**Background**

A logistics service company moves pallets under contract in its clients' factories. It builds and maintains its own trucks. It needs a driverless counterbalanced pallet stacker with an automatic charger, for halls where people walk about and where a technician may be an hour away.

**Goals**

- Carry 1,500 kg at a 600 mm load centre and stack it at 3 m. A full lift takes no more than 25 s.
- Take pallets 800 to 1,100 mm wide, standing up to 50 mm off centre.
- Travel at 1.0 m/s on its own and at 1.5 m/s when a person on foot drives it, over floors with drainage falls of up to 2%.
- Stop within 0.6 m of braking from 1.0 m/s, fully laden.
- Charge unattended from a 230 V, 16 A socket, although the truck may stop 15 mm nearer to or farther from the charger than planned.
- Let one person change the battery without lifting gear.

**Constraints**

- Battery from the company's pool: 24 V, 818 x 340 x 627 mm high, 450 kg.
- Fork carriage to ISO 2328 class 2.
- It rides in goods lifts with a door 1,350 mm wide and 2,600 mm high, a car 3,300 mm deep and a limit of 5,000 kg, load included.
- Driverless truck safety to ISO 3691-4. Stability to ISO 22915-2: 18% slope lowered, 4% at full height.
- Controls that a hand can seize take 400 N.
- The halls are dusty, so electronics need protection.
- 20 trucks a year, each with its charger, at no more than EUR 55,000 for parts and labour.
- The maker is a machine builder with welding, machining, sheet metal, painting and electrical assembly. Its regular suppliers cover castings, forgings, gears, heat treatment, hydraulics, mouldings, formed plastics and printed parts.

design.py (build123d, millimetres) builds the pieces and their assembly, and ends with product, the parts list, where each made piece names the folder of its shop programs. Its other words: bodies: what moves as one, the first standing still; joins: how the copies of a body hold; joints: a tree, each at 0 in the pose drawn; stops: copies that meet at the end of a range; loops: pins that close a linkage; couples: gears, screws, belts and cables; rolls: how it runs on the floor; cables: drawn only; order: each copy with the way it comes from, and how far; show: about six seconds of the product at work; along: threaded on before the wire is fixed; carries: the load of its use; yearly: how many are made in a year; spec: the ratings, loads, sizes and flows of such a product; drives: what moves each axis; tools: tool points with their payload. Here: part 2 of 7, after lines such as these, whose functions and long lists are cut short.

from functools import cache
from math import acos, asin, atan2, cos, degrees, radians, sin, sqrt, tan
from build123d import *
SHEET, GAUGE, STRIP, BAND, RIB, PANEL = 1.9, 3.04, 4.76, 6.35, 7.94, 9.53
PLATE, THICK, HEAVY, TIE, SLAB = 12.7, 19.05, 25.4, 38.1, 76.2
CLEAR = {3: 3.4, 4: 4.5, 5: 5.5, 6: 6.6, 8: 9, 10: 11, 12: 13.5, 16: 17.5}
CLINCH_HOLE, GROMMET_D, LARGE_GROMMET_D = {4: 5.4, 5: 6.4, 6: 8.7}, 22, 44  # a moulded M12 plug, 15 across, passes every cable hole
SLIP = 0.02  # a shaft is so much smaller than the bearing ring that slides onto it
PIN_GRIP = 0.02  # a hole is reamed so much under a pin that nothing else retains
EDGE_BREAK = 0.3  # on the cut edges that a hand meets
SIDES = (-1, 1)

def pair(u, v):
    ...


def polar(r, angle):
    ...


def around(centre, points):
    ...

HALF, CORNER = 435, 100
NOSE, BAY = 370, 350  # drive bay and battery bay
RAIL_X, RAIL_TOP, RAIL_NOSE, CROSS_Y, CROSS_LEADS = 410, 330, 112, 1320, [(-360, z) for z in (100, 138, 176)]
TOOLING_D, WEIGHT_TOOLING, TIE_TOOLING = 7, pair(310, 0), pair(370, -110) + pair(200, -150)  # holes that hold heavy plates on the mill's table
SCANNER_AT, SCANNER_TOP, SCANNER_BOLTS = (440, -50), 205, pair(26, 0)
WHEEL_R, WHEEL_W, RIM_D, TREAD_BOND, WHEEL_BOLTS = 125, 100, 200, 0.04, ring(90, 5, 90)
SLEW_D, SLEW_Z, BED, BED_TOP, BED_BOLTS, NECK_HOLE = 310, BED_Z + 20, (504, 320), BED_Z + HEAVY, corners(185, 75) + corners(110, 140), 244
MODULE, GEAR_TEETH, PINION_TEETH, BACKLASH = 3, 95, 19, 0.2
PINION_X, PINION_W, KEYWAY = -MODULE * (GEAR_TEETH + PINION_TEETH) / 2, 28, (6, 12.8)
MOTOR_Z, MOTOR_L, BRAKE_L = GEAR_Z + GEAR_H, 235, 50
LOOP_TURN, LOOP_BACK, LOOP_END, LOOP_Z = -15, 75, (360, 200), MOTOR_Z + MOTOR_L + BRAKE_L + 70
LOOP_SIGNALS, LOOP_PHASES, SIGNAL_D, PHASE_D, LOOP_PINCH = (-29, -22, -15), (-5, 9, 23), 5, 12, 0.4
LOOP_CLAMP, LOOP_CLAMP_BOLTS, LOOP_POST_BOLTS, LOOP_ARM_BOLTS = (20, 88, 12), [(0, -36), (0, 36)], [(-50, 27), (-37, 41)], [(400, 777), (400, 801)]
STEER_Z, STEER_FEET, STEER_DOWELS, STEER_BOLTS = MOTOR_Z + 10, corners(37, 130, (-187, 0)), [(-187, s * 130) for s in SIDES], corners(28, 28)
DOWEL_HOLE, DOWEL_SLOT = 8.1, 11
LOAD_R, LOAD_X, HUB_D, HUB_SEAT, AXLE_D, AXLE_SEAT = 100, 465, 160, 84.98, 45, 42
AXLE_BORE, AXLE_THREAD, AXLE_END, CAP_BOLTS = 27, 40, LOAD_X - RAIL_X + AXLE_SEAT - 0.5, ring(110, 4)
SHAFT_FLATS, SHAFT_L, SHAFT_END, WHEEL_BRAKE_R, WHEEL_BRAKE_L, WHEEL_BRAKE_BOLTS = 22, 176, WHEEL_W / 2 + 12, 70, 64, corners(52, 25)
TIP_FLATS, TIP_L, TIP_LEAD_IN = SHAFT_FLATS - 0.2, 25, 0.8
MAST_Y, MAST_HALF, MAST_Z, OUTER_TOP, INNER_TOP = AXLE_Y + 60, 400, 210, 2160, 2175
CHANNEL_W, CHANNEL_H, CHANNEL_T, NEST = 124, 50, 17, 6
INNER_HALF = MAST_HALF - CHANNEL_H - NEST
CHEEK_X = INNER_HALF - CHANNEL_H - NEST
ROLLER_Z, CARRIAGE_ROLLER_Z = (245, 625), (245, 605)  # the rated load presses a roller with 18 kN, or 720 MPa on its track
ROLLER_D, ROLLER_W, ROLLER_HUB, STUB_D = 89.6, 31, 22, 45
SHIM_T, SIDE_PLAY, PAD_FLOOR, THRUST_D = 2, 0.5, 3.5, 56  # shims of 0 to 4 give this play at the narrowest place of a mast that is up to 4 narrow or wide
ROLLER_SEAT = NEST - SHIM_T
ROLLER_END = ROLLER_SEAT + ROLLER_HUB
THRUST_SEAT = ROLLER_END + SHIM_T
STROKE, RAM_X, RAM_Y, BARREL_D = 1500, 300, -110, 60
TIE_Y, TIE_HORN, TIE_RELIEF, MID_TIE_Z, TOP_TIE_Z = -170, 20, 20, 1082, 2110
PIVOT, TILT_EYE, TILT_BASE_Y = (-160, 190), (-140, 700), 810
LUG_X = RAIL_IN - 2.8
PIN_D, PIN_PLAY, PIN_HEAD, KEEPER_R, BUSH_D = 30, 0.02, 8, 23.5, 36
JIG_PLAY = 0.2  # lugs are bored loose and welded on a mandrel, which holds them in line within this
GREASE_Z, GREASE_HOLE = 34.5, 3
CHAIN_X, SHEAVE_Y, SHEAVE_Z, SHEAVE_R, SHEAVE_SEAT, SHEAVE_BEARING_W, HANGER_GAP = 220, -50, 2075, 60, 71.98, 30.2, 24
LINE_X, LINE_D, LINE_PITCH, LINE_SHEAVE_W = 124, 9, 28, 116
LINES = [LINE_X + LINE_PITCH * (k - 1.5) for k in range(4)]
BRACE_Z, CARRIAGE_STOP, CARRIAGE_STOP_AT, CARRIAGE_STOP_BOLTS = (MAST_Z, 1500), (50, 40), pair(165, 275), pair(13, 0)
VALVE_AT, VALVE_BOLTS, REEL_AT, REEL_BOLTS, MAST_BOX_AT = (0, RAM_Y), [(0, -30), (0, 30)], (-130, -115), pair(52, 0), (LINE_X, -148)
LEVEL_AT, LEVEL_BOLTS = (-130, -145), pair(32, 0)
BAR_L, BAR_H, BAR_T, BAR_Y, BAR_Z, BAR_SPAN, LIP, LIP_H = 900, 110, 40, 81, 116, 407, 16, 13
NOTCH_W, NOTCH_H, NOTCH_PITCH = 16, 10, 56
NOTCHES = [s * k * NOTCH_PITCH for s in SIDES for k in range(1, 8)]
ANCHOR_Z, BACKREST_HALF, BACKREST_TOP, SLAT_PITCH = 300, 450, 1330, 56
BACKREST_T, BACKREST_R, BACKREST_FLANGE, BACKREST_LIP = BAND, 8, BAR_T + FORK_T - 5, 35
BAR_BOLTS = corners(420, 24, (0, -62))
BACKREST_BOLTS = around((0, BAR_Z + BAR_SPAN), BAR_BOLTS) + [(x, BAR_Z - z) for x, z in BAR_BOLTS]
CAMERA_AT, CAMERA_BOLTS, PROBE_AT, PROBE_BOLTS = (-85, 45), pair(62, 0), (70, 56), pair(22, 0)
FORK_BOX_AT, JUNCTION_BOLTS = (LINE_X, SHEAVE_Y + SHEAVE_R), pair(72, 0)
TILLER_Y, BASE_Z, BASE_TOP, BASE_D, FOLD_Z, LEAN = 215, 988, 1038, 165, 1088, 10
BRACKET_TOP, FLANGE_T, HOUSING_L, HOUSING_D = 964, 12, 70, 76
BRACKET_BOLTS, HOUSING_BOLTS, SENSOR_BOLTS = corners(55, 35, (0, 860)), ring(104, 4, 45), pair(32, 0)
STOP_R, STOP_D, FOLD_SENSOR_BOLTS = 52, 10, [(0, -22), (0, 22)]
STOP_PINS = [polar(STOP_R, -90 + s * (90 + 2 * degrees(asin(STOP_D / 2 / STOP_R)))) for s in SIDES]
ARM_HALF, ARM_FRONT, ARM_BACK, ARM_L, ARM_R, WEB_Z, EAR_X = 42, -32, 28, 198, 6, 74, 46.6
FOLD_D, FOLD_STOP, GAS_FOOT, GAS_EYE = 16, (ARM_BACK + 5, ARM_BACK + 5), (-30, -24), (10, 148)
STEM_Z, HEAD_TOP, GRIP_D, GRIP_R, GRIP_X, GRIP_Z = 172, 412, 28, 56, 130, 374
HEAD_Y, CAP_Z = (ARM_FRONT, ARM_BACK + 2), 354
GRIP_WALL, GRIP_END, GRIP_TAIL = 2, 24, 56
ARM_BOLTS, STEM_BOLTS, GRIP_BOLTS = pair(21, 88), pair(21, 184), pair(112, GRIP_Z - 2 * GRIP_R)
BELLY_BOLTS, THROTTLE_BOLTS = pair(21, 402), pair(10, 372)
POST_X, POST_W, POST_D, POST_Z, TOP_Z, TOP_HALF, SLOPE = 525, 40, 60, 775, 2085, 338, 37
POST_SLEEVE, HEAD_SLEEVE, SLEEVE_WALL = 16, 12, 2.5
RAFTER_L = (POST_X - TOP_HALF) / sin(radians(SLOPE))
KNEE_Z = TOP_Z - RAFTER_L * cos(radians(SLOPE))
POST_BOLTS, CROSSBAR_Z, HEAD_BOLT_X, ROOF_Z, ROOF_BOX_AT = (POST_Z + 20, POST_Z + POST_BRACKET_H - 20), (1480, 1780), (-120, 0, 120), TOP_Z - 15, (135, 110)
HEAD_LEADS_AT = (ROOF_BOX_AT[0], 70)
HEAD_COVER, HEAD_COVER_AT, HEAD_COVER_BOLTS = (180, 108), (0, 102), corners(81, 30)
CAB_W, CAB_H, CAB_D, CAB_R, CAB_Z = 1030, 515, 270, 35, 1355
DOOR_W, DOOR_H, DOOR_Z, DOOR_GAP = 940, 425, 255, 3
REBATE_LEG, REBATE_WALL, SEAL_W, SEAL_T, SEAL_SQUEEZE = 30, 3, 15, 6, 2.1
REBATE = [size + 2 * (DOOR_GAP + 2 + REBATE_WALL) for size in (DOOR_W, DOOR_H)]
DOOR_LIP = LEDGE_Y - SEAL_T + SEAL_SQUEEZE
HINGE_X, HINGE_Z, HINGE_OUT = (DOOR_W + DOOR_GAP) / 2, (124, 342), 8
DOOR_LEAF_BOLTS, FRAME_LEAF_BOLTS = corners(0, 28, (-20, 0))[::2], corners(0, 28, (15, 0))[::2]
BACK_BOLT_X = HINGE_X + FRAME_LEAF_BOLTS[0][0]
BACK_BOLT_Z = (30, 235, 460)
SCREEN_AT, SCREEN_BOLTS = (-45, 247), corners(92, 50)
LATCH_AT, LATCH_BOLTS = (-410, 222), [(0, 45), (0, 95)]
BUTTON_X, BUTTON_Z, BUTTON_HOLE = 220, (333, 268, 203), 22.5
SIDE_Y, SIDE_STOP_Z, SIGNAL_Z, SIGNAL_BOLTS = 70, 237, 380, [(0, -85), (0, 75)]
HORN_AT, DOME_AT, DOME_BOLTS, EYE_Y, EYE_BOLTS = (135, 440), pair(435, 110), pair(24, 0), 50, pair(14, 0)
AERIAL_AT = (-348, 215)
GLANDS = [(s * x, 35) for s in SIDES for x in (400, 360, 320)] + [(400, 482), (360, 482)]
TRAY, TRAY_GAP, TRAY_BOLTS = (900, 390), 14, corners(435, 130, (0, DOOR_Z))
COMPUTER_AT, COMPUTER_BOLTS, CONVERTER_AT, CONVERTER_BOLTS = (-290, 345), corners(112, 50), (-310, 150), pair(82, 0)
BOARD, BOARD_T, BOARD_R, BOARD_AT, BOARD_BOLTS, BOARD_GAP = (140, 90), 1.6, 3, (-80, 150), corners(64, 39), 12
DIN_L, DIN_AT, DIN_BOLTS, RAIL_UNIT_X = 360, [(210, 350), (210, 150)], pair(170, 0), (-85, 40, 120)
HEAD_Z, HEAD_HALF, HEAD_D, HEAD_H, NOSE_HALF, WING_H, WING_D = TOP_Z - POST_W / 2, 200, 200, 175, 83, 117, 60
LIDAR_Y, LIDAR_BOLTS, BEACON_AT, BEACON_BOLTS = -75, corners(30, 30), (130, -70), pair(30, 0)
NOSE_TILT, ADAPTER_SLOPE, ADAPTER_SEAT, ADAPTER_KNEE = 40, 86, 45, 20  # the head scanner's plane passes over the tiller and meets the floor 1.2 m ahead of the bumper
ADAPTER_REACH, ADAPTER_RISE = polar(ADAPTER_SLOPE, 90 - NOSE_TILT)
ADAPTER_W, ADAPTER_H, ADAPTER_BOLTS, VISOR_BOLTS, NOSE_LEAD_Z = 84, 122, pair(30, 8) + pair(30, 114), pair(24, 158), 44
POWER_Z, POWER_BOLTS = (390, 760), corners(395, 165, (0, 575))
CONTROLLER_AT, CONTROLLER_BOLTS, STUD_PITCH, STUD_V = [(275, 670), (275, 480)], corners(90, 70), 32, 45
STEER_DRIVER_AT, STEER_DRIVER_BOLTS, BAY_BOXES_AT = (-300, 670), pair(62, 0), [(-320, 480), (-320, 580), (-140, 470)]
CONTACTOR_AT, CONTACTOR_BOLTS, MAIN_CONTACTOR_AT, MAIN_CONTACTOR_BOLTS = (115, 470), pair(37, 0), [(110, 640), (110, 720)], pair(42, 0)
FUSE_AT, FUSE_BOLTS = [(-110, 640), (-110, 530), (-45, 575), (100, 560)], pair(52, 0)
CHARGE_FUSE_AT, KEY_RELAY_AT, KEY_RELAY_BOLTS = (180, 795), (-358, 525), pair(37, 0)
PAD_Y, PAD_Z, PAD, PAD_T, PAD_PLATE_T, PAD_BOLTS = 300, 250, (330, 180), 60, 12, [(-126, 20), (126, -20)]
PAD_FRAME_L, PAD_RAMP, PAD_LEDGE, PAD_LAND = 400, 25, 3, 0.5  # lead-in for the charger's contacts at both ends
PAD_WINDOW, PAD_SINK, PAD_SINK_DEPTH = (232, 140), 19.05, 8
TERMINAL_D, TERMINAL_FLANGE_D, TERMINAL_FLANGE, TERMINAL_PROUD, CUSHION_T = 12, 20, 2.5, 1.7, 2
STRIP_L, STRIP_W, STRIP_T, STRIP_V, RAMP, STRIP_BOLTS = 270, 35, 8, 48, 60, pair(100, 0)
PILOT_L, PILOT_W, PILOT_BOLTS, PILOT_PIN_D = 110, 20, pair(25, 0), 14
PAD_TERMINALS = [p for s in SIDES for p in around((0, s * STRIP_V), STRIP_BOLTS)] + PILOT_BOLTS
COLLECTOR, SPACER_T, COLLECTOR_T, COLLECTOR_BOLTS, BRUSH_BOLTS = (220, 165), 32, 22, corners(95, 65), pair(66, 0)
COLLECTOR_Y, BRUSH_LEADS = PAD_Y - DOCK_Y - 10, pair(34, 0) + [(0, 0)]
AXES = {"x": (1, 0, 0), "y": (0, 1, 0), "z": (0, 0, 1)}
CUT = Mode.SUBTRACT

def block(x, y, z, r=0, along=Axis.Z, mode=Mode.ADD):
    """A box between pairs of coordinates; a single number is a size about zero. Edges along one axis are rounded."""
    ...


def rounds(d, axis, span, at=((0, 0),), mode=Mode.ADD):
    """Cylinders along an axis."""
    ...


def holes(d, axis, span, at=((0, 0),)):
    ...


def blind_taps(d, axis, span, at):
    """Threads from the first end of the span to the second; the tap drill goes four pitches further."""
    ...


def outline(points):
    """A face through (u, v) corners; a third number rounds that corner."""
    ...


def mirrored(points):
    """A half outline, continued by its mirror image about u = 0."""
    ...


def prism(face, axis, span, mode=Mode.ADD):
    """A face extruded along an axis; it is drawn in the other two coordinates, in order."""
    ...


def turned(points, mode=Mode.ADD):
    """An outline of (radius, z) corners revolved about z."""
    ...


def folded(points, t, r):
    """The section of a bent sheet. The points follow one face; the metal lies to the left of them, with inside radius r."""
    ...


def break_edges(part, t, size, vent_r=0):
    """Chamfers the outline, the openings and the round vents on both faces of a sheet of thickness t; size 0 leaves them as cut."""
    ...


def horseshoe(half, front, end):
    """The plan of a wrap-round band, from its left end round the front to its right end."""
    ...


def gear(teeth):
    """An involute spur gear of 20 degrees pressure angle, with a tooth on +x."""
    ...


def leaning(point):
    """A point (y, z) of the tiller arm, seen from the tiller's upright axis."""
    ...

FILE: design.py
def make_steering_pinion():
    with BuildPart() as part:
        prism(gear(PINION_TEETH), "z", (0, PINION_W))
        turned([(0, 0), (10.5, 0), (10, 0.5), (10, PINION_W - 0.5), (10.5, PINION_W), (0, PINION_W)], CUT)
        block((0, KEYWAY[1]), KEYWAY[0], (0, PINION_W), mode=CUT)  # keyway to DIN 6885 for a 20 shaft
    return part.part


def make_steering_bracket():
    """A bridge over the pinion; two dowels hold its distance from the ring gear. The second stands in a slot that points at the first."""
    with BuildPart() as part:
        prism(folded(mirrored([(-150, BED_TOP), (-100, BED_TOP), (-100, STEER_Z)]), BAND, 8), "x", (PINION_X - 73, PINION_X + 47))
        holes(CLEAR[10], "z", (BED_TOP, BED_TOP + BAND), STEER_FEET)
        holes(DOWEL_HOLE, "z", (BED_TOP, BED_TOP + BAND), STEER_DOWELS[:1])
        with BuildSketch(Plane.XY.offset(BED_TOP)), Locations(STEER_DOWELS[1]):
            SlotOverall(DOWEL_SLOT, DOWEL_HOLE, rotation=90)
        extrude(amount=BAND, mode=CUT)
        holes(40.2, "z", (STEER_Z, STEER_Z + BAND), [(PINION_X, 0)])
        holes(CLEAR[6], "z", (STEER_Z, STEER_Z + BAND), around((PINION_X, 0), STEER_BOLTS))
    return part.part


@cache
def make_loop_clamp():
    """Half of a clamp, whose bell-mouthed grooves pinch the leads' sheaths; they run along x, and z = 0 is the split."""
    length, high, t = LOOP_CLAMP
    with BuildPart() as part:
        block(length, high, (0, t), 3)
        for d, heights in ((SIGNAL_D, LOOP_SIGNALS), (PHASE_D, LOOP_PHASES)):
            groove = outline(mirrored([(length / 2, 0), (length / 2, (d + LOOP_PINCH) / 2), (length / 4, (d - LOOP_PINCH) / 2)]))
            for v in heights:
                revolve(Pos(0, v) * groove, Axis((0, v, 0), AXES["x"]), mode=CUT)
        holes(CLEAR[5], "z", (0, t), LOOP_CLAMP_BOLTS)
    return part.part


def make_loop_post():
    """Stands on the brake and carries the loop's turning clamp, so that no pull reaches the motor's studs; drawn about the steering axis."""
    (length, high, t), middle, inner = LOOP_CLAMP, LOOP_Z - MOTOR_Z - MOTOR_L - BRAKE_L, -29
    back, front, top = -LOOP_BACK - length / 2, length / 2 - LOOP_BACK, middle + high / 2
    with BuildPart() as part:
        prism(folded([(t, top), (t, 0), (50, 0)], GAUGE, GAUGE), "x", (back, inner))
        prism(outline([(inner, 20), (inner, top), (front, top), (front, 34)]), "y", (t, t + GAUGE), CUT)
        holes(CLEAR[5], "z", (0, GAUGE), LOOP_POST_BOLTS)
        holes(CLINCH_HOLE[5], "y", (t, t + GAUGE), around((-LOOP_BACK, middle), LOOP_CLAMP_BOLTS))
    return part.part


def make_loop_arm():
    """Reaches over the traction controller from the front bulkhead, and carries the loop's fixed clamp."""
    (length, high, t), (x, y) = LOOP_CLAMP, LOOP_END
    face, low, top, soffit = x + t, LOOP_Z - high / 2, LOOP_Z + high / 2, POWER_Z[1] + 4
    with BuildPart() as part:
        prism(folded([(face + 42, NOSE), (face, NOSE), (face, y - length / 2)], STRIP, ARM_R), "z", (low, top))
        prism(outline([(y + length / 2, low), (NOSE, low), (NOSE, soffit), (y + 50, soffit, 10)]), "x", (face, HALF), CUT)
        holes(CLEAR[6], "y", (NOSE - STRIP, NOSE), LOOP_ARM_BOLTS)
        holes(5, "x", (face, face + STRIP), around((y, LOOP_Z), LOOP_CLAMP_BOLTS))
    return part.part


@cache
def make_stub_axle():
    """Hollow for the brake shaft; z = 0 is the rail's outer face."""
    start, end, r, bore, thread = LOAD_X - RAIL_X - AXLE_SEAT, AXLE_END, (AXLE_D - SLIP) / 2, AXLE_BORE / 2, AXLE_THREAD / 2
    with BuildPart() as part:
        turned([(bore, -32), (24, -32), (25, -31), (25, 0), (34, 0), (34, 3), (28, 3), (28, start), (r, start), (r, end - 1), (r - 1, end),
                (thread - 1.1, end), (thread - 1.1, end + 3), (thread, end + 3), (thread, end + 10), (thread - 1, end + 11), (bore, end + 11)])
    return part.part


@cache
def make_wheel_hub():
    """N7 seats for two 6209 bearings, whose outer rings turn under the load."""
    r, w, seat, floor = (HUB_D - TREAD_BOND) / 2, WHEEL_W / 2, HUB_SEAT / 2, AXLE_SEAT - 19
    with BuildPart() as part:
        turned([(v, u) for u, v in mirrored([(floor, 38), (floor, seat), (w - 1, seat), (w, seat + 1), (w, r - 1), (w - 1, r)])])
        blind_taps(8, "z", (w, w - 17), CAP_BOLTS)
    return part.part


def sleeve(outer, inner, length):
    r, bore = outer / 2, inner / 2
    with BuildPart() as part:
        turned([(bore + 0.4, 0), (r - 0.4, 0), (r, 0.4), (r, length - 0.4), (r - 0.4, length), (bore + 0.4, length), (bore, length - 0.4), (bore, 0.4)])
    return part.part


@cache
def make_axle_spacer():
    return sleeve(55, AXLE_D + 0.3, 2 * (AXLE_SEAT - 19))


@cache
def make_axle_cap():
    """Closes the hub and turns the brake shaft; z = 0 is the hub's face."""
    bore, spigot = SHAFT_FLATS / 2 / cos(radians(30)) + 0.02, HUB_SEAT / 2 - 0.05
    with BuildPart() as part:
        turned([(bore, 4), (36, 4), (36, -3), (spigot - 0.5, -3), (spigot, -2.5), (spigot, 0), (67, 0), (67, 5), (66, 6), (44, 6), (44, 9), (43, 10), (bore, 10)])
        holes(CLEAR[8], "z", (0, 6), CAP_BOLTS)
    return part.part


@cache
def make_brake_shaft():
    """Its inner end is milled, and floats in the hub of the wheel brake with 0.3 of play across the flats."""
    with BuildPart() as part:
        hexagon(SHAFT_FLATS, (TIP_L - SHAFT_L, 0))
        hexagon(TIP_FLATS, (-SHAFT_L, TIP_L - SHAFT_L))
        chamfer(part.edges().group_by(Axis.Z)[0], TIP_LEAD_IN)
    return part.part


# ---------------------------------------------------------------- mast and carriage


def channel(length):
    """Its back lies on y = 0, its flanges point to +y."""
    with BuildPart() as part:
        block(CHANNEL_W, (0, CHANNEL_H), (0, length))
        block(CHANNEL_W - 2 * CHANNEL_T, (CHANNEL_T, CHANNEL_H), (0, length), mode=CUT)
    return part.part


@cache
def make_outer_channel():
    return channel(OUTER_TOP - MAST_Z)


@cache
def make_inner_channel():
    with BuildPart() as part:
        add(channel(INNER_TOP - MAST_Z))
        holes(25, "y", (0, CHANNEL_T), [(0, z - MAST_Z) for z in ROLLER_Z])
    return part.part


def tie_plate(notch):
    """Wraps the outer channels from behind, holds the cylinders and clears the inner mast. The milled faces of its horns set the mast's width."""
    back, out = -CHANNEL_W / 2, MAST_HALF + 20
    half = [(out, TIE_Y, 40), (out, TIE_HORN), (MAST_HALF, TIE_HORN), (MAST_HALF, back), (INNER_HALF + NEST, back), (INNER_HALF + NEST - 8, back - 8)]
    with BuildPart() as part:
        prism(outline(mirrored(half + notch)), "z", (0, TIE))
        holes(BARREL_D + 2, "z", (0, TIE), pair(RAM_X, RAM_Y))
        holes(TIE_RELIEF, "z", (0, TIE), pair(MAST_HALF - TIE_RELIEF / 2, back))  # run-out for the cutter
        holes(TOOLING_D, "z", (0, TIE), TIE_TOOLING)
    return part.part


def make_middle_tie(edge=EDGE_BREAK):
    with BuildPart() as part:
        add(tie_plate([]))
        holes(CLEAR[16], "z", (0, TIE), pair(CHAIN_X, SHEAVE_Y - SHEAVE_R))
        holes(GROMMET_D, "z", (0, TIE), [(x, SHEAVE_Y - SHEAVE_R) for x in LINES])
        holes(6, "z", (TIE - 14, TIE), around(REEL_AT, REEL_BOLTS))
        holes(5, "z", (0, TIE), around(REEL_AT, REEL_BOLTS))
        break_edges(part, TIE, edge)
    return part.part


def make_top_tie(edge=EDGE_BREAK):
    with BuildPart() as part:
        add(tie_plate([(260, -CHANNEL_W / 2 - 8, 5), (260, -128, 5)]))
        break_edges(part, TIE, edge)
    return part.part


def make_foot_tie():
    with BuildPart() as part:
        block(2 * (LUG_X - HEAVY), (TIE_Y, -CHANNEL_W / 2 - 8), (0, TIE))
        holes(CLEAR[12], "z", (0, TIE), pair(RAM_X, RAM_Y))
        for d, tap_drill, places in ((6, 5, around(VALVE_AT, VALVE_BOLTS)), (5, 4.2, around(MAST_BOX_AT, JUNCTION_BOLTS) + around(LEVEL_AT, LEVEL_BOLTS))):
            holes(d, "z", (TIE - 14, TIE), places)
            holes(tap_drill, "z", (0, TIE), places)
    return part.part


@cache
def make_mast_cheek(edge=EDGE_BREAK):
    """Carries the mast's pivot and the eye of a tilt cylinder."""
    back, (py, pz), (ty, tz) = -CHANNEL_W / 2, PIVOT, TILT_EYE
    with BuildPart() as part:
        prism(outline([(back, MAST_Z), (py + 30, pz - 38, 20), (py - 38, pz - 38, 35), (py - 38, pz + 70, 30), (back - 45, 400, 60), (back - 45, tz - 70, 20),
                       (ty - 36, tz - 30, 30), (ty - 36, tz + 30, 30), (back, tz + 90)]), "x", (-HEAVY / 2, HEAVY / 2))
        holes(BUSH_D, "x", (-HEAVY, HEAVY), [PIVOT, TILT_EYE])
        break_edges(part, HEAVY, edge)
    return part.part


@cache
def make_inner_brace():
    with BuildPart() as part:
        block(2 * (INNER_HALF - CHANNEL_H), (0, PLATE), (0, 120))
        holes(8, "y", (0, PLATE), [p for x, z in CARRIAGE_STOP_AT for p in around((x, z - MAST_Z), CARRIAGE_STOP_BOLTS)])
    return part.part


@cache
def make_carriage_stop():
    """The lowered carriage hangs 5 above it."""
    with BuildPart() as part:
        block(*CARRIAGE_STOP, (0, HEAVY), 3)
        holes(CLEAR[8], "z", (0, HEAVY), CARRIAGE_STOP_BOLTS)
    return part.part


def make_mast_head(edge=EDGE_BREAK):
    with BuildPart() as part:
        block(2 * INNER_HALF + 24, (-150, CHANNEL_W / 2 + 6), (0, HEAVY), 20)
        holes(CLEAR[12], "z", (0, HEAVY), pair(RAM_X, RAM_Y))
        blind_taps(6, "z", (0, 13), [REEL_AT])
        break_edges(part, HEAVY, edge)
    return part.part


@cache
def make_sheave_hanger():
    rise = INNER_TOP - SHEAVE_Z
    with BuildPart() as part:
        prism(outline(mirrored([(36, -36, 30), (50, rise)])), "x", (0, PLATE))
        holes(PIN_D + JIG_PLAY, "x", (0, PLATE))
        holes(8, "x", (0, PLATE), [(0, KEEPER_R)])
    return part.part


def pin(length):
    """A headed pin, kept by a screw through its head."""
    r = PIN_D / 2 - PIN_PLAY
    with BuildPart() as part:
        turned([(0, -length), (r - 1, -length), (r, 1 - length), (r, 0), (31.5, 0), (32, 0.5), (32, PIN_HEAD - 0.5), (31.5, PIN_HEAD), (0, PIN_HEAD)])
        holes(CLEAR[8], "z", (0, PIN_HEAD), [(0, KEEPER_R)])
    return part.part


@cache
def make_pivot_pin():
    """Grease passes from the nipple in its head to a groove under the bush."""
    r = PIN_D / 2
    with BuildPart() as part:
        add(pin(58))
        turned([(r - 1, -GREASE_Z - 2), (r, -GREASE_Z - 2), (r, 2 - GREASE_Z), (r - 1, 2 - GREASE_Z)], CUT)
        holes(6, "z", (0, PIN_HEAD))
        holes(5, "z", (-GREASE_Z - 4, PIN_HEAD))
        holes(GREASE_HOLE, "y", (0, r), [(0, -GREASE_Z)])
    return part.part


def make_short_sheave_pin():
    return pin(74)


def make_long_sheave_pin():
    return pin(205)


def bush(outer, bore, length, flange_d, flange_t):
    """A flanged bush, 0.04 tight in its hole; z = 0 is the underside of its flange."""
    r, inside = outer / 2 + 0.02, bore / 2 + 0.03
    with BuildPart() as part:
        turned([(inside + 0.4, -length), (r - 0.4, -length), (r, 0.4 - length), (r, 0), (flange_d / 2, 0), (flange_d / 2, flange_t), (inside + 0.4, flange_t), (inside, flange_t - 0.4), (inside, 0.4 - length)])
    return part.part


@cache
def make_pivot_bush():
    return bush(BUSH_D, PIN_D + JIG_PLAY / 2, 25, 46, 2)


@cache
def make_chain_sheave():
    """Tread for a BL534 leaf chain; N7 seat for a 3306 bearing."""
    tread, floor = SHEAVE_R - 7.5, -SHEAVE_BEARING_W / 2
    with BuildPart() as part:
        turned([(32, -22), (65, -22), (66, -21), (66, -13), (tread, -13), (tread, 13), (66, 13), (66, 21), (65, 22), (37, 22), (SHEAVE_SEAT / 2, 21), (SHEAVE_SEAT / 2, floor), (32, floor)])
    return part.part


@cache
def make_sheave_spacer():
    return sleeve(39, PIN_D + 0.2, HANGER_GAP - SHEAVE_BEARING_W / 2 - 0.4)


def make_line_sheave():
    w, bore, tread = LINE_SHEAVE_W / 2, PIN_D / 2 + 0.1, SHEAVE_R - LINE_D / 2
    grooves = [p for x in LINES for z in [x - LINE_X] for p in ((66, z - 7), (tread, z - 7), (tread, z + 7), (66, z + 7))]
    with BuildPart() as part:
        turned([(bore + 1, -w), (65, -w), (66, 1 - w), *grooves, (66, w - 1), (65, w), (bore + 1, w), (bore, w - 1), (bore, 1 - w)])
    return part.part


@cache
def make_roller_stub():
    """It ends inside the roller, so that the screw clamps pad, shim and inner ring whatever the shim's thickness."""
    r, end = (STUB_D - SLIP) / 2, ROLLER_END - 0.5
    with BuildPart() as part:
        turned([(4, -12), (11.5, -12), (12.45, -11), (12.45, 0), (28, 0), (28, ROLLER_SEAT), (r, ROLLER_SEAT), (r, end - 1), (r - 1, end), (4, end)])
    return part.part


@cache
def make_thrust_pad():
    """Keeps a roller on its stub, and takes the side thrust against the web; 2.6 may wear away before the screw's head shows."""
    r, t = THRUST_D / 2, CHANNEL_H + NEST - CHANNEL_T - THRUST_SEAT - SIDE_PLAY
    with BuildPart() as part:
        turned([(4.5, 0), (r, 0), (r, t - 1), (r - 1, t), (8, t), (8, PAD_FLOOR), (4.5, PAD_FLOOR)])
    return part.part


@cache
def make_carriage_cheek():
    top = CARRIAGE_ROLLER_Z[1] + 42
    with BuildPart() as part:
        prism(outline([(BAR_Y, BAR_Z + 20), (BAR_Y, BAR_Z + BAR_SPAN + 60), (40, top, 20), (-38, top, 20), (-38, CARRIAGE_ROLLER_Z[0] - 42, 20), (35, BAR_Z + 20, 20)]), "x", (-HEAVY / 2, HEAVY / 2))
        holes(25, "x", (-HEAVY, HEAVY), [(0, z) for z in CARRIAGE_ROLLER_Z])
    return part.part


def make_anchor_plate():
    with BuildPart() as part:
        block(2 * (CHEEK_X - HEAVY), (-38, BAR_Y - 6), (0, THICK))
        holes(CLEAR[16], "z", (0, THICK), pair(CHAIN_X, SHEAVE_Y + SHEAVE_R))
        holes(5, "z", (0, THICK), around(CAMERA_AT, CAMERA_BOLTS) + around(FORK_BOX_AT, JUNCTION_BOLTS) + around(PROBE_AT, PROBE_BOLTS))
    return part.part


@cache
def make_carriage_bar():
    """z = 0 is the edge of its lip, y = 0 its back."""
    with BuildPart() as part:
        block(BAR_L, (0, BAR_T), (-BAR_H, 0))
        block(BAR_L, (0, BAR_T - LIP), (-LIP_H, 0), mode=CUT)
        for x in NOTCHES:
            block((x - NOTCH_W / 2, x + NOTCH_W / 2), (0, BAR_T), (-NOTCH_H, 0), mode=CUT)
        holes(10, "y", (0, BAR_T), BAR_BOLTS)
    return part.part


def make_backrest(edge=EDGE_BREAK):
    """Its legs are bolted to both bars. Their flanges run down past the bars' ends, where they stop the forks; a lip stiffens the top edge."""
    t, r = BACKREST_T, BACKREST_R
    foot, shoulder, relief = BAR_Z + 18, CARRIAGE_ROLLER_Z[1] + 30, BACKREST_TOP - 18
    with BuildPart() as part:
        prism(folded(horseshoe(BACKREST_HALF + t + r + 3, -t, BACKREST_FLANGE), t, r), "z", (foot, relief))  # legs and flanges
        prism(folded([(BACKREST_LIP, BACKREST_TOP), (-t, BACKREST_TOP), (-t, relief)], t, r), "x", (-BACKREST_HALF, BACKREST_HALF))
        block(760, (-t, 0), (foot, shoulder), mode=CUT)
        with BuildSketch(Plane.XZ):
            with Locations((0, (shoulder + BACKREST_TOP) / 2)), GridLocations(425, SLAT_PITCH, 2, 11):
                Rectangle(385, 30)
        extrude(amount=t, mode=CUT)
        holes(CLEAR[10], "y", (-t, 0), BACKREST_BOLTS)
        break_edges(part, t, edge)
    return part.part


# ---------------------------------------------------------------- tiller


def make_tiller_bracket():
    """Drawn about the tiller's axis."""
    back = NOSE - TILLER_Y
    with BuildPart() as part:
        prism(folded([(back, 800), (back, BRACKET_TOP), (0, BRACKET_TOP)], PANEL, 12), "x", (-76, 76))
        rounds(152, "z", (BRACKET_TOP - PANEL, BRACKET_TOP))
        holes(HOUSING_D + 0.5, "z", (BRACKET_TOP - PANEL, BRACKET_TOP))
        holes(6, "z", (BRACKET_TOP - PANEL, BRACKET_TOP), HOUSING_BOLTS)
        holes(CLEAR[10], "y", (back - PANEL, back), BRACKET_BOLTS)
    return part.part


def make_tiller_housing():
    """Seats for two 6205 bearings; z = 0 is the underside of its flange."""
    r, seat, low = HOUSING_D / 2, 25.99, -HOUSING_L
    with BuildPart() as part:
        turned([(26.6, low), (r - 1, low), (r, low + 1), (r, 0), (64, 0), (64, FLANGE_T - 1), (63, FLANGE_T), (26.6, FLANGE_T), (seat, FLANGE_T - 0.6), (seat, FLANGE_T - 15),
                (23, FLANGE_T - 15), (23, low + 15), (seat, low + 15), (seat, low + 0.6)])
        holes(CLEAR[6], "z", (0, FLANGE_T), HOUSING_BOLTS)
        holes(11, "z", (FLANGE_T - 6.5, FLANGE_T), HOUSING_BOLTS)
        holes(STOP_D, "z", (0, FLANGE_T), STOP_PINS)
        holes(4, "z", (low, low + 12), SENSOR_BOLTS)
        holes(3.3, "z", (low, low + 15), SENSOR_BOLTS)
    return part.part


def make_tiller_spindle():
    """Hollow for the tiller's cable; z = 0 is the shoulder on the upper bearing."""
    collar, top, seat = BASE_Z - BRACKET_TOP - FLANGE_T, BASE_TOP - BRACKET_TOP - FLANGE_T, 0.5 - HOUSING_L - FLANGE_T
    r = (25 - SLIP) / 2
    with BuildPart() as part:
        turned([(6, seat - 34), (7.5, seat - 34), (8, seat - 33.5), (8, seat - 16), (9, seat - 16), (10, seat - 15), (10, seat - 3), (8.9, seat - 3), (8.9, seat), (11.9, seat), (r, seat + 0.6),
                (r, 0), (16.5, 0), (16.5, collar), (13.98, collar), (13.98, top - 1), (13, top), (6, top)])
    return part.part


def make_tiller_base():
    r, h = BASE_D / 2, BASE_TOP - BASE_Z
    with BuildPart() as part:
        turned([(14.6, 0), (r - 14, 0), (r, 18, 6), (r, h - 5), (r - 5, h), (14, h), (14, 0.6)])
        holes(STOP_D, "z", (0, 14), [(0, -STOP_R)])
    return part.part


@cache
def make_tiller_ear():
    with BuildPart() as part:
        prism(outline([(-26, BASE_TOP), (26, BASE_TOP), (42, 1105, 20), (42, 1141, 12), (14, 1141, 12), (-26, 1108, 20)]), "x", (-HEAVY / 2, HEAVY / 2))
        holes(FOLD_D - PIN_GRIP, "x", (-HEAVY, HEAVY), [(0, FOLD_Z)])
        holes(10 - PIN_GRIP, "x", (-HEAVY, HEAVY), [leaning(FOLD_STOP)])
    return part.part


def make_spring_lug():
    foot = BASE_TOP - leaning(GAS_FOOT)[1]
    with BuildPart() as part:
        prism(outline(mirrored([(9, foot), (9, 9, 8)])), "x", (-BAND / 2, BAND / 2))
        holes(6 - PIN_GRIP, "x", (-BAND, BAND))
    return part.part


def make_tiller_arm(edge=EDGE_BREAK):
    """A channel whose flanges run on past the web as the cheeks of the hinge; z = 0 is the hinge's axis."""
    with BuildPart() as part:
        prism(folded(horseshoe(ARM_HALF, ARM_FRONT, ARM_BACK), STRIP, ARM_R), "z", (-42, ARM_L))
        prism(outline([(-50, -50), (5, -50), (-18, -25), (-18, WEB_Z), (-50, WEB_Z)]), "x", (-ARM_HALF, ARM_HALF), CUT)
        holes(20, "x", (-ARM_HALF, ARM_HALF))
        holes(8 - PIN_GRIP, "x", (-ARM_HALF, ARM_HALF), [GAS_EYE])
        holes(CLEAR[4], "x", (-ARM_HALF, 0), FOLD_SENSOR_BOLTS)
        holes(CLEAR[5], "y", (ARM_FRONT, 0), ARM_BOLTS + STEM_BOLTS)
        break_edges(part, STRIP, edge)
    return part.part


@cache
def make_fold_bush():
    return bush(20, FOLD_D, 4.5, 28, EAR_X - ARM_HALF - 0.5)


def make_arm_back():
    with BuildPart() as part:
        block(2 * (ARM_HALF - STRIP - 0.4), (ARM_BACK - 4, ARM_BACK), (WEB_Z - 14, STEM_Z - 0.5), 3, Axis.Y)
        rounds(13, "y", (ARM_FRONT + STRIP, ARM_BACK), ARM_BOLTS)
        holes(CLEAR[5], "y", (ARM_FRONT, ARM_BACK), ARM_BOLTS)
    return part.part


def make_tiller_head():
    low_grip = GRIP_Z - 2 * GRIP_R
    with BuildPart() as part:
        prism(outline(mirrored([(20, ARM_L + 4), (GRIP_X, low_grip - 24, 10), (GRIP_X, low_grip + 22, 10), (20, CAP_Z - 2)])), "y", (-19, 19))
        chamfer(part.edges().filter_by(Plane.XZ), 3)
        block(2 * ARM_HALF, HEAD_Y, (ARM_L + 0.3, CAP_Z), 10)
        block(2 * (ARM_HALF - STRIP - 0.4), (ARM_FRONT + STRIP, ARM_BACK), (STEM_Z, ARM_L + 1), 7)
        head_room(0, (ARM_L + 6, CAP_Z), CUT)
        block(24, (-20, 20), (STEM_Z, ARM_L + 6), 4, mode=CUT)
        for side in SIDES:
            holes(GRIP_D + 0.5, "x", (side * 72, side * GRIP_X), [(0, low_grip)])
            block((side * 47, side * 66), (-14, 19), (235, 305), 4, Axis.Y, CUT)
        holes(CLEAR[5], "y", (ARM_FRONT, ARM_BACK), STEM_BOLTS + GRIP_BOLTS)
    return part.part


def head_room(inset, span, mode=Mode.ADD):
    """The hollow of the tiller's head, or a spigot that fits it."""
    block(2 * (ARM_HALF - 5 - inset), (HEAD_Y[0] + 5 + inset, HEAD_Y[1] - 5 - inset), span, 5, mode=mode)


def make_switch_housing():  # the head is split here to fit the powder bed
    with BuildPart() as part:
        block(2 * ARM_HALF, HEAD_Y, (CAP_Z, HEAD_TOP), 10)
        head_room(0.2, (CAP_Z - 20, CAP_Z))
        head_room(3, (CAP_Z - 20, CAP_Z + 3), CUT)
        head_room(0, (CAP_Z + 3, HEAD_TOP), CUT)
        holes(GRIP_D + 0.5, "x", (-ARM_HALF, ARM_HALF), [(0, GRIP_Z)])
        rounds(10, "y", HEAD_Y, THROTTLE_BOLTS)
        holes(CLEAR[4], "y", (ARM_FRONT, 0), BELLY_BOLTS)
        holes(CLEAR[4], "y", HEAD_Y, THROTTLE_BOLTS)
        holes(8, "y", (ARM_FRONT, 0), [(0, THROTTLE_BOLTS[0][1])])
    return part.part


@cache
def make_grip():
    """A tube bent to a U; its origin is the centre of the bend."""
    with BuildPart() as part:
        with BuildLine(Plane.XZ):
            Line((GRIP_END - GRIP_X, GRIP_R), (0, GRIP_R))
            ThreePointArc((0, GRIP_R), (GRIP_R, 0), (0, -GRIP_R))
            Line((0, -GRIP_R), (-GRIP_TAIL, -GRIP_R))
        with BuildSketch(Plane.YZ.offset(GRIP_END - GRIP_X)), Locations((0, GRIP_R)):
            Circle(GRIP_D / 2)
            Circle(GRIP_D / 2 - GRIP_WALL, mode=CUT)
        sweep()
        holes(CLEAR[5], "y", (-GRIP_D, GRIP_D), [(GRIP_BOLTS[1][0] - GRIP_X, -GRIP_R)])
    return part.part


# ---------------------------------------------------------------- portal frame, cabinet and sensor head


def mitred_tube(length, start, end, bolts=()):
    """A length of 40 x 60 x 3 tube along z, with bolt holes across it."""
    reach = lambda angle: POST_W * tan(radians(angle))
    with BuildPart() as part:
        block(POST_W, POST_D, (-POST_W, length + POST_W), 5)
        block(POST_W - 6, POST_D - 6, (-POST_W, length + POST_W), 2, mode=CUT)
        prism(outline([(-POST_W, -reach(start)), (POST_W, reach(start)), (POST_W, length + reach(end)), (-POST_W, length - reach(end))]), "y", (-POST_D, POST_D), Mode.INTERSECT)
        for d, z in bolts:
            holes(d, "y", (-POST_D, POST_D), [(0, z)])
    return part.part


KNEE_MITRE, TOP_MITRE = SLOPE / 2, (90 - SLOPE) / 2


@cache
def make_post():
    return mitred_tube(KNEE_Z - POST_Z, 0, KNEE_MITRE, [(POST_SLEEVE, z - POST_Z) for z in POST_BOLTS])


@cache
def make_rafter():
    return mitred_tube(RAFTER_L, -KNEE_MITRE, TOP_MITRE)


def make_top_bar():
    return mitred_tube(2 * TOP_HALF, -TOP_MITRE, TOP_MITRE, [(HEAD_SLEEVE, TOP_HALF + x) for x in HEAD_BOLT_X])


def crush_sleeve(d):
    """Welded across a tube, it takes the preload of a bolt."""
    with BuildPart() as part:
        rounds(d, "z", (0, POST_D))
        holes(d - 2 * SLEEVE_WALL, "z", (0, POST_D))
    return part.part


@cache
def make_post_sleeve():
    return crush_sleeve(POST_SLEEVE)


@cache
def make_head_sleeve():
    return crush_sleeve(HEAD_SLEEVE)


@cache
def make_crossbar():
    with BuildPart() as part:
        block(2 * POST_X - POST_W, (0, 15), 50)
        holes(CLEAR[8], "y", (0, 15), pair(BACK_BOLT_X, 0))
    return part.part


def make_roof(edge=EDGE_BREAK):
    with BuildPart() as part:
        prism(outline(mirrored([(TOP_HALF - 8, 0), (TOP_HALF - 8, 270, 30)])), "z", (0, STRIP))
        holes(5, "z", (0, STRIP), around(ROOF_BOX_AT, JUNCTION_BOLTS))
        break_edges(part, STRIP, edge)
    return part.part

def make_cabinet_hood(edge=EDGE_BREAK):
    w = CAB_W / 2
    with BuildPart() as part:
        prism(folded([(w, 0), (w, CAB_H), (-w, CAB_H), (-w, 0)], SHEET, CAB_R - SHEET), "y", (SHEET, CAB_D - SHEET))
        holes(BUTTON_HOLE, "x", (-w, w), [(SIDE_Y, SIDE_STOP_Z)])
        holes(CLEAR[4], "x", (-w, w), around((SIDE_Y, SIGNAL_Z), SIGNAL_BOLTS))
        holes(12, "x", (-w, w), [(SIDE_Y, SIGNAL_Z)])
        holes(BUTTON_HOLE, "x", (0, w), [HORN_AT])
        holes(CLEAR[4], "z", (CAB_H - SHEET, CAB_H), around((0, EYE_Y), EYE_BOLTS))
        holes(16, "z", (CAB_H - SHEET, CAB_H), [(0, EYE_Y)])
        holes(BUTTON_HOLE, "z", (CAB_H - SHEET, CAB_H), [AERIAL_AT])
        break_edges(part, SHEET, edge)
    return part.part


def make_cabinet_floor():
    with BuildPart() as part:
        block(CAB_W - 2 * SHEET, (SHEET, CAB_D - SHEET), (0, SHEET))
        holes(CLEAR[4], "z", (0, SHEET), [p for at in DOME_AT for p in around(at, DOME_BOLTS)])
        holes(12, "z", (0, SHEET), DOME_AT)
    return part.part


def cabinet_outline():
    return outline(mirrored([(CAB_W / 2, 0), (CAB_W / 2, CAB_H, CAB_R)]))


def make_cabinet_front(edge=EDGE_BREAK):
    with BuildPart() as part:
        prism(cabinet_outline(), "y", (0, SHEET))
        block(DOOR_W + 2 * DOOR_GAP, (0, SHEET), (DOOR_Z - DOOR_H / 2 - DOOR_GAP, DOOR_Z + DOOR_H / 2 + DOOR_GAP), 3, Axis.Y, CUT)
        holes(CLEAR[5], "y", (0, SHEET), [p for z in HINGE_Z for p in around((HINGE_X, z), FRAME_LEAF_BOLTS)])
        break_edges(part, SHEET, edge)
    return part.part


def make_cabinet_back():
    with BuildPart() as part:
        prism(cabinet_outline(), "y", (-SHEET, 0))
        holes(CLEAR[8], "y", (-SHEET, 0), [p for z in CROSSBAR_Z for p in pair(BACK_BOLT_X, z - CAB_Z)])
        holes(CLEAR[5], "y", (-SHEET, 0), [p for z in BACK_BOLT_Z for p in pair(BACK_BOLT_X, z)])
        holes(20.3, "y", (-SHEET, 0), GLANDS)
        holes(7.1, "y", (-SHEET, 0), TRAY_BOLTS)
    return part.part


@cache
def make_cabinet_rail():
    """Takes the screws of the back; a driver reaches the hinges' screws through it."""
    wall = CAB_W / 2 - SHEET - BACK_BOLT_X
    with BuildPart() as part:
        block((wall - 40, wall), RIB, (SHEET, CAB_H - CAB_R - 5))
        holes(8, "y", (-RIB, RIB), [(0, z - CAB_Z) for z in CROSSBAR_Z])
        holes(5, "y", (-RIB, RIB), [(0, z) for z in BACK_BOLT_Z])
        holes(12, "y", (-RIB, RIB), [(0, z + v) for z in HINGE_Z for _, v in FRAME_LEAF_BOLTS])
    return part.part


def rebate_bar(length):
    """Mitred angle along z. Four are seam-welded behind the door's opening: the leg along y stands on the front, the other carries the seal."""
    leg, wall = REBATE_LEG, REBATE_WALL
    with BuildPart() as part:
        prism(outline([(0, 0), (leg, 0), (leg, wall), (wall, wall), (wall, leg), (0, leg)]), "z", (-length / 2, length / 2))
        for end in SIDES:
            prism(outline([(0, end * length / 2), (leg, end * length / 2), (leg, end * (length / 2 - leg))]), "y", (0, leg), CUT)
    return part.part


@cache
def make_door_stop():
    return rebate_bar(REBATE[1])


@cache
def make_door_ledge():
    return rebate_bar(REBATE[0])


def make_door_seal():
    w, h = (size - 2 * REBATE_WALL for size in REBATE)
    with BuildPart() as part:
        block(w, h, (0, SEAL_T))
        block(w - 2 * SEAL_W, h - 2 * SEAL_W, (0, SEAL_T), mode=CUT)
    return part.part


def tongue(length):
    """The cam of a quarter-turn lock, for a spindle 8 square."""
    with BuildPart() as part:
        block((-length, 12), 22, (0, GAUGE), 8)
        block(8.3, 8.3, (0, GAUGE), mode=CUT)
    return part.part


def make_latch_cam():
    """Its wing runs up behind the door stop and draws the door onto its seal."""
    length, wing = 58, polar(20, -15)
    with BuildPart() as part:
        add(tongue(length))
        prism(folded([(0, 0), (14, 0), *around((14, 0), [wing])], GAUGE, GAUGE), "x", (-length, 30 - length))
    return part.part


def make_lock_cam():
    return tongue(121)


def make_cabinet_door():
    """A pan whose rim presses into the seal all round."""
    half, low, high, bend, slit = DOOR_W / 2, DOOR_Z - DOOR_H / 2, DOOR_Z + DOOR_H / 2, 2 * SHEET + 0.2, SHEET + 0.5
    with BuildPart() as part:
        prism(folded([(DOOR_LIP, high), (0, high), (0, low), (DOOR_LIP, low)], SHEET, SHEET), "x", (bend - half, half - bend))
        prism(folded(horseshoe(half, 0, DOOR_LIP), SHEET, SHEET), "z", (low + bend, high - bend))
        for side, edge in zip(SIDES, (low, high)):  # the corners are welded shut and dressed; drawn as bent
            block(DOOR_W, (bend, DOOR_LIP), (edge, edge - side * SHEET))
            block((side * half, side * (half - SHEET)), (bend, DOOR_LIP), (low + slit, high - slit))
        with Locations((SCREEN_AT[0], 0, SCREEN_AT[1])):
            block(170, (0, SHEET), 134, 2, Axis.Y, CUT)
        holes(CLEAR[4], "y", (0, SHEET), around(SCREEN_AT, SCREEN_BOLTS) + around(LATCH_AT, LATCH_BOLTS))
        holes(BUTTON_HOLE, "y", (0, SHEET), [LATCH_AT] + [(BUTTON_X, z) for z in BUTTON_Z])
        holes(CLEAR[5], "y", (0, SHEET), [p for z in HINGE_Z for p in around((HINGE_X, z), DOOR_LEAF_BOLTS)])
    return part.part


def make_equipment_tray():
    with BuildPart() as part:
        block(TRAY[0], (DOOR_Z - TRAY[1] / 2, DOOR_Z + TRAY[1] / 2), (-GAUGE, 0), 5)
        holes(CLEAR[5], "z", (-GAUGE, 0), TRAY_BOLTS)
        holes(CLINCH_HOLE[4], "z", (-GAUGE, 0), around(COMPUTER_AT, COMPUTER_BOLTS) + around(CONVERTER_AT, CONVERTER_BOLTS) + [p for at in DIN_AT for p in around(at, DIN_BOLTS)])
        holes(4.2, "z", (-GAUGE, 0), around(BOARD_AT, BOARD_BOLTS))
    return part.part


def make_stop_board():
    with BuildPart() as part:
        block(*BOARD, (0, BOARD_T), BOARD_R)
        holes(3.2, "z", (0, BOARD_T), BOARD_BOLTS)
    return part.part


def make_power_plate():
    tapped = [(CONTROLLER_AT, CONTROLLER_BOLTS), ([STEER_DRIVER_AT], STEER_DRIVER_BOLTS), ([CONTACTOR_AT], CONTACTOR_BOLTS), (MAIN_CONTACTOR_AT, MAIN_CONTACTOR_BOLTS), (FUSE_AT, FUSE_BOLTS)]
    with BuildPart() as part:
        block(820, POWER_Z, (-PANEL, 0), 8)
        holes(CLEAR[8], "z", (-PANEL, 0), POWER_BOLTS)
        holes(6, "z", (-PANEL, 0), [p for places, bolts in tapped for at in places for p in around(at, bolts)])
        holes(5, "z", (-PANEL, 0), [p for at in BAY_BOXES_AT for p in around(at, JUNCTION_BOLTS)] + around(KEY_RELAY_AT, KEY_RELAY_BOLTS))
    return part.part


def hip(side):
    """The plane of one of the head's slanted walls: its origin is at the nose, and x runs outward along it."""
    along = Vector(side * (HEAD_HALF - NOSE_HALF), HEAD_D - WING_D, 0)
    return Plane((side * NOSE_HALF, -HEAD_D, 0), along, along.cross(Vector(0, 0, 1))), along.length


def make_head_wall():
    with BuildPart() as part:
        prism(folded([(-HEAD_HALF, -GAUGE), (-HEAD_HALF, -WING_D), (-NOSE_HALF, -HEAD_D), (NOSE_HALF, -HEAD_D), (HEAD_HALF, -WING_D), (HEAD_HALF, -GAUGE)], GAUGE, GAUGE), "z", (0, HEAD_H - GAUGE))
        low, high = WING_H - 4, HEAD_H - GAUGE - 6
        for side in SIDES:
            plane, length = hip(side)
            extrude(plane * outline([(-5, high), (3.5, high), (length - 3.5, low), (length + 5, low), (length + 5, HEAD_H), (-5, HEAD_H)]), 6, both=True, mode=CUT)
            block((side * (HEAD_HALF - 10), side * HEAD_HALF), (-WING_D, 0), (low, HEAD_H), mode=CUT)
            block((side * (NOSE_HALF - 9), side * NOSE_HALF), (-HEAD_D, 10 - HEAD_D), (high, HEAD_H), mode=CUT)
        holes(CLINCH_HOLE[5], "y", (-HEAD_D, GAUGE - HEAD_D), ADAPTER_BOLTS + VISOR_BOLTS)
        holes(GROMMET_D, "y", (-HEAD_D, GAUGE - HEAD_D), [(0, NOSE_LEAD_Z)])
    return part.part


def make_head_roof(edge=EDGE_BREAK):
    fall = Vector(HEAD_HALF - NOSE_HALF, 0, WING_H - HEAD_H)
    with BuildPart() as part:
        prism(folded([(HEAD_HALF, WING_H), (NOSE_HALF, HEAD_H), (-NOSE_HALF, HEAD_H), (-HEAD_HALF, WING_H)], GAUGE, GAUGE), "y", (-HEAD_D, 0))
        for side in SIDES:
            along = Vector(side * fall.X, 0, fall.Z)
            plane = Plane((side * NOSE_HALF, 0, HEAD_H), along, along.cross(Vector(0, 1, 0)))
            extrude(plane * outline([(2, -HEAD_D), (fall.length, -WING_D), (fall.length + 5, -WING_D), (fall.length + 5, -HEAD_D)]), 6, both=True, mode=CUT)
        holes(CLINCH_HOLE[5], "z", (HEAD_H - GAUGE, HEAD_H), around((0, LIDAR_Y), LIDAR_BOLTS))
        holes(GROMMET_D, "z", (HEAD_H - GAUGE, HEAD_H), [(0, LIDAR_Y)])
        break_edges(part, GAUGE, edge)
    return part.part


def make_head_floor():
    """The floor, with the back wall bent up from it."""
    inset, bend = GAUGE + 0.2, 2 * GAUGE + 2
    half, nose = HEAD_HALF - inset, NOSE_HALF - 2.5
    with BuildPart() as part:
        prism(folded([(-bend, 0), (0, 0), (0, bend)], GAUGE, GAUGE), "x", (-half, half))
        prism(outline(mirrored([(half, -bend), (half, 1.8 - WING_D), (nose, GAUGE - HEAD_D)])), "z", (0, GAUGE))
        prism(outline(mirrored([(half, bend), (half, WING_H - 2), (nose, HEAD_H - GAUGE)])), "y", (-GAUGE, 0))
        holes(CLINCH_HOLE[6], "y", (-GAUGE, 0), [(x, TOP_Z - HEAD_Z) for x in HEAD_BOLT_X])
        holes(LARGE_GROMMET_D, "y", (-GAUGE, 0), [HEAD_LEADS_AT])
        holes(CLINCH_HOLE[4], "z", (0, GAUGE), around(BEACON_AT, BEACON_BOLTS))
        holes(GROMMET_D, "z", (0, GAUGE), [BEACON_AT])
        with Locations((HEAD_COVER_AT[0], 0, HEAD_COVER_AT[1])):
            block(HEAD_COVER[0] - 40, (-GAUGE, 0), HEAD_COVER[1] - 24, 12, Axis.Y, CUT)  # hand hole for the plugs
        holes(CLINCH_HOLE[4], "y", (-GAUGE, 0), around(HEAD_COVER_AT, HEAD_COVER_BOLTS))
    return part.part


def make_head_cover():
    with BuildPart() as part:
        block(*HEAD_COVER, (0, SHEET), 8)
        holes(CLEAR[4], "z", (0, SHEET), HEAD_COVER_BOLTS)
    return part.part


def adapter_seat():
    """The middle of the adapter's slope, on its inner face."""
    return Pos(0, -ADAPTER_REACH, ADAPTER_KNEE) * Rot(90 - NOSE_TILT, 0, 0) * Pos(0, ADAPTER_SEAT)


def make_scanner_adapter(edge=EDGE_BREAK):
    """A wedge on two feet and a tab, which slants the head scanner; y = 0 is the nose of the head."""
    section = [(0, 0), (0, ADAPTER_KNEE), (-ADAPTER_REACH, ADAPTER_KNEE), (0, ADAPTER_KNEE + ADAPTER_RISE), (0, ADAPTER_H)]
    with BuildPart() as part:
        prism(folded(section, GAUGE, GAUGE), "x", (-ADAPTER_W / 2, ADAPTER_W / 2))
        block(36, (-20, 20), (0, ADAPTER_KNEE), 6, mode=CUT)
        holes(CLEAR[5], "y", (-GAUGE, 0), ADAPTER_BOLTS)
        with Locations(adapter_seat()):
            holes(CLEAR[5], "z", (0, GAUGE), SCANNER_BOLTS)
            holes(GROMMET_D, "z", (0, GAUGE))
        break_edges(part, GAUGE, edge)
    return part.part


def make_visor():
    with BuildPart() as part:
        prism(folded([(-40, 113), (0, 143), (0, 168)], SHEET, SHEET), "x", (-38, 38))
        holes(CLEAR[5], "y", (-SHEET, 0), VISOR_BOLTS)
    return part.part


# ---------------------------------------------------------------- charging contact and charger


def ramped(length, flat, t):
    """A plate as wide as the pad, whose ends fall away from a flat top."""
    drop = (length - flat) / 2 * tan(radians(PAD_RAMP))
    block(length, PAD[1], (0, t), 6)
    for side in SIDES:
        prism(outline([(side * flat / 2, t), (side * length / 2, t), (side * length / 2, t - drop)]), "y", (-PAD[1] / 2, PAD[1] / 2), CUT)


def make_pad_frame():
    """Its ramps begin 35 under the face of the strips, 15 beyond the reach of the charger's free shoes and pilot pin."""
    with BuildPart() as part:
        ramped(PAD_FRAME_L, PAD[0] + 2 * PAD_LEDGE, PAD_T)
        block(*PAD_WINDOW, (0, PAD_T), 12, mode=CUT)
        holes(CLEAR[6], "z", (0, PAD_T), PAD_BOLTS)
    return part.part


def make_pad_plate():
    """Its ramps carry on those of the frame; its screws are sunk, between the tracks of the contacts."""
    run = (PAD_PLATE_T - PAD_LAND) / tan(radians(PAD_RAMP))
    with BuildPart() as part:
        ramped(PAD[0], PAD[0] - 2 * run, PAD_PLATE_T)
        holes(CLEAR[6], "z", (0, PAD_PLATE_T), PAD_BOLTS)
        holes(PAD_SINK, "z", (PAD_PLATE_T - PAD_SINK_DEPTH, PAD_PLATE_T), PAD_BOLTS)
        holes(TERMINAL_D + 0.2, "z", (0, PAD_PLATE_T), PAD_TERMINALS)
    return part.part


@cache
def make_terminal_bush():
    """Leads the charging current through the pad plate. It is longer than the plate is thick, so its screw clamps copper on copper,
    and the nylon is held only by the rubber cushion under the flange; z = 0 is the underside of the flange."""
    bore, r, rim, foot = CLEAR[6] / 2, TERMINAL_D / 2, TERMINAL_FLANGE_D / 2, -PAD_PLATE_T - TERMINAL_PROUD
    with BuildPart() as part:
        turned([(bore, foot), (r - 0.4, foot), (r, foot + 0.4), (r, 0), (rim, 0), (rim, TERMINAL_FLANGE), (bore, TERMINAL_FLANGE)])
    return part.part


def strip(length, width, bolts):
    """Its ends are ramped for the charger's contacts."""
    with BuildPart() as part:
        prism(outline(mirrored([(length / 2, 0), (length / 2 - STRIP_T * tan(radians(RAMP)), STRIP_T)])), "y", (-width / 2, width / 2))
        holes(6, "z", (0, STRIP_T), bolts)
    return part.part


@cache
def make_contact_strip():
    return strip(STRIP_L, STRIP_W, STRIP_BOLTS)


def make_pilot_strip():
    """Shorter than the power strips, so that it makes last and breaks first."""
    return strip(PILOT_L, PILOT_W, PILOT_BOLTS)


def make_collector_spacer():
    with BuildPart() as part:
        block(*COLLECTOR, (0, SPACER_T), 6)
        block(164, 80, (0, SPACER_T), 12, mode=CUT)
        holes(CLEAR[6], "z", (0, SPACER_T), COLLECTOR_BOLTS)
    return part.part


def make_collector_plate():
    with BuildPart() as part:
        block(*COLLECTOR, (0, COLLECTOR_T), 6)
        holes(CLEAR[6], "z", (0, COLLECTOR_T), COLLECTOR_BOLTS + BRUSH_BOLTS)
        holes(20, "z", (0, COLLECTOR_T), BRUSH_LEADS)
    return part.part
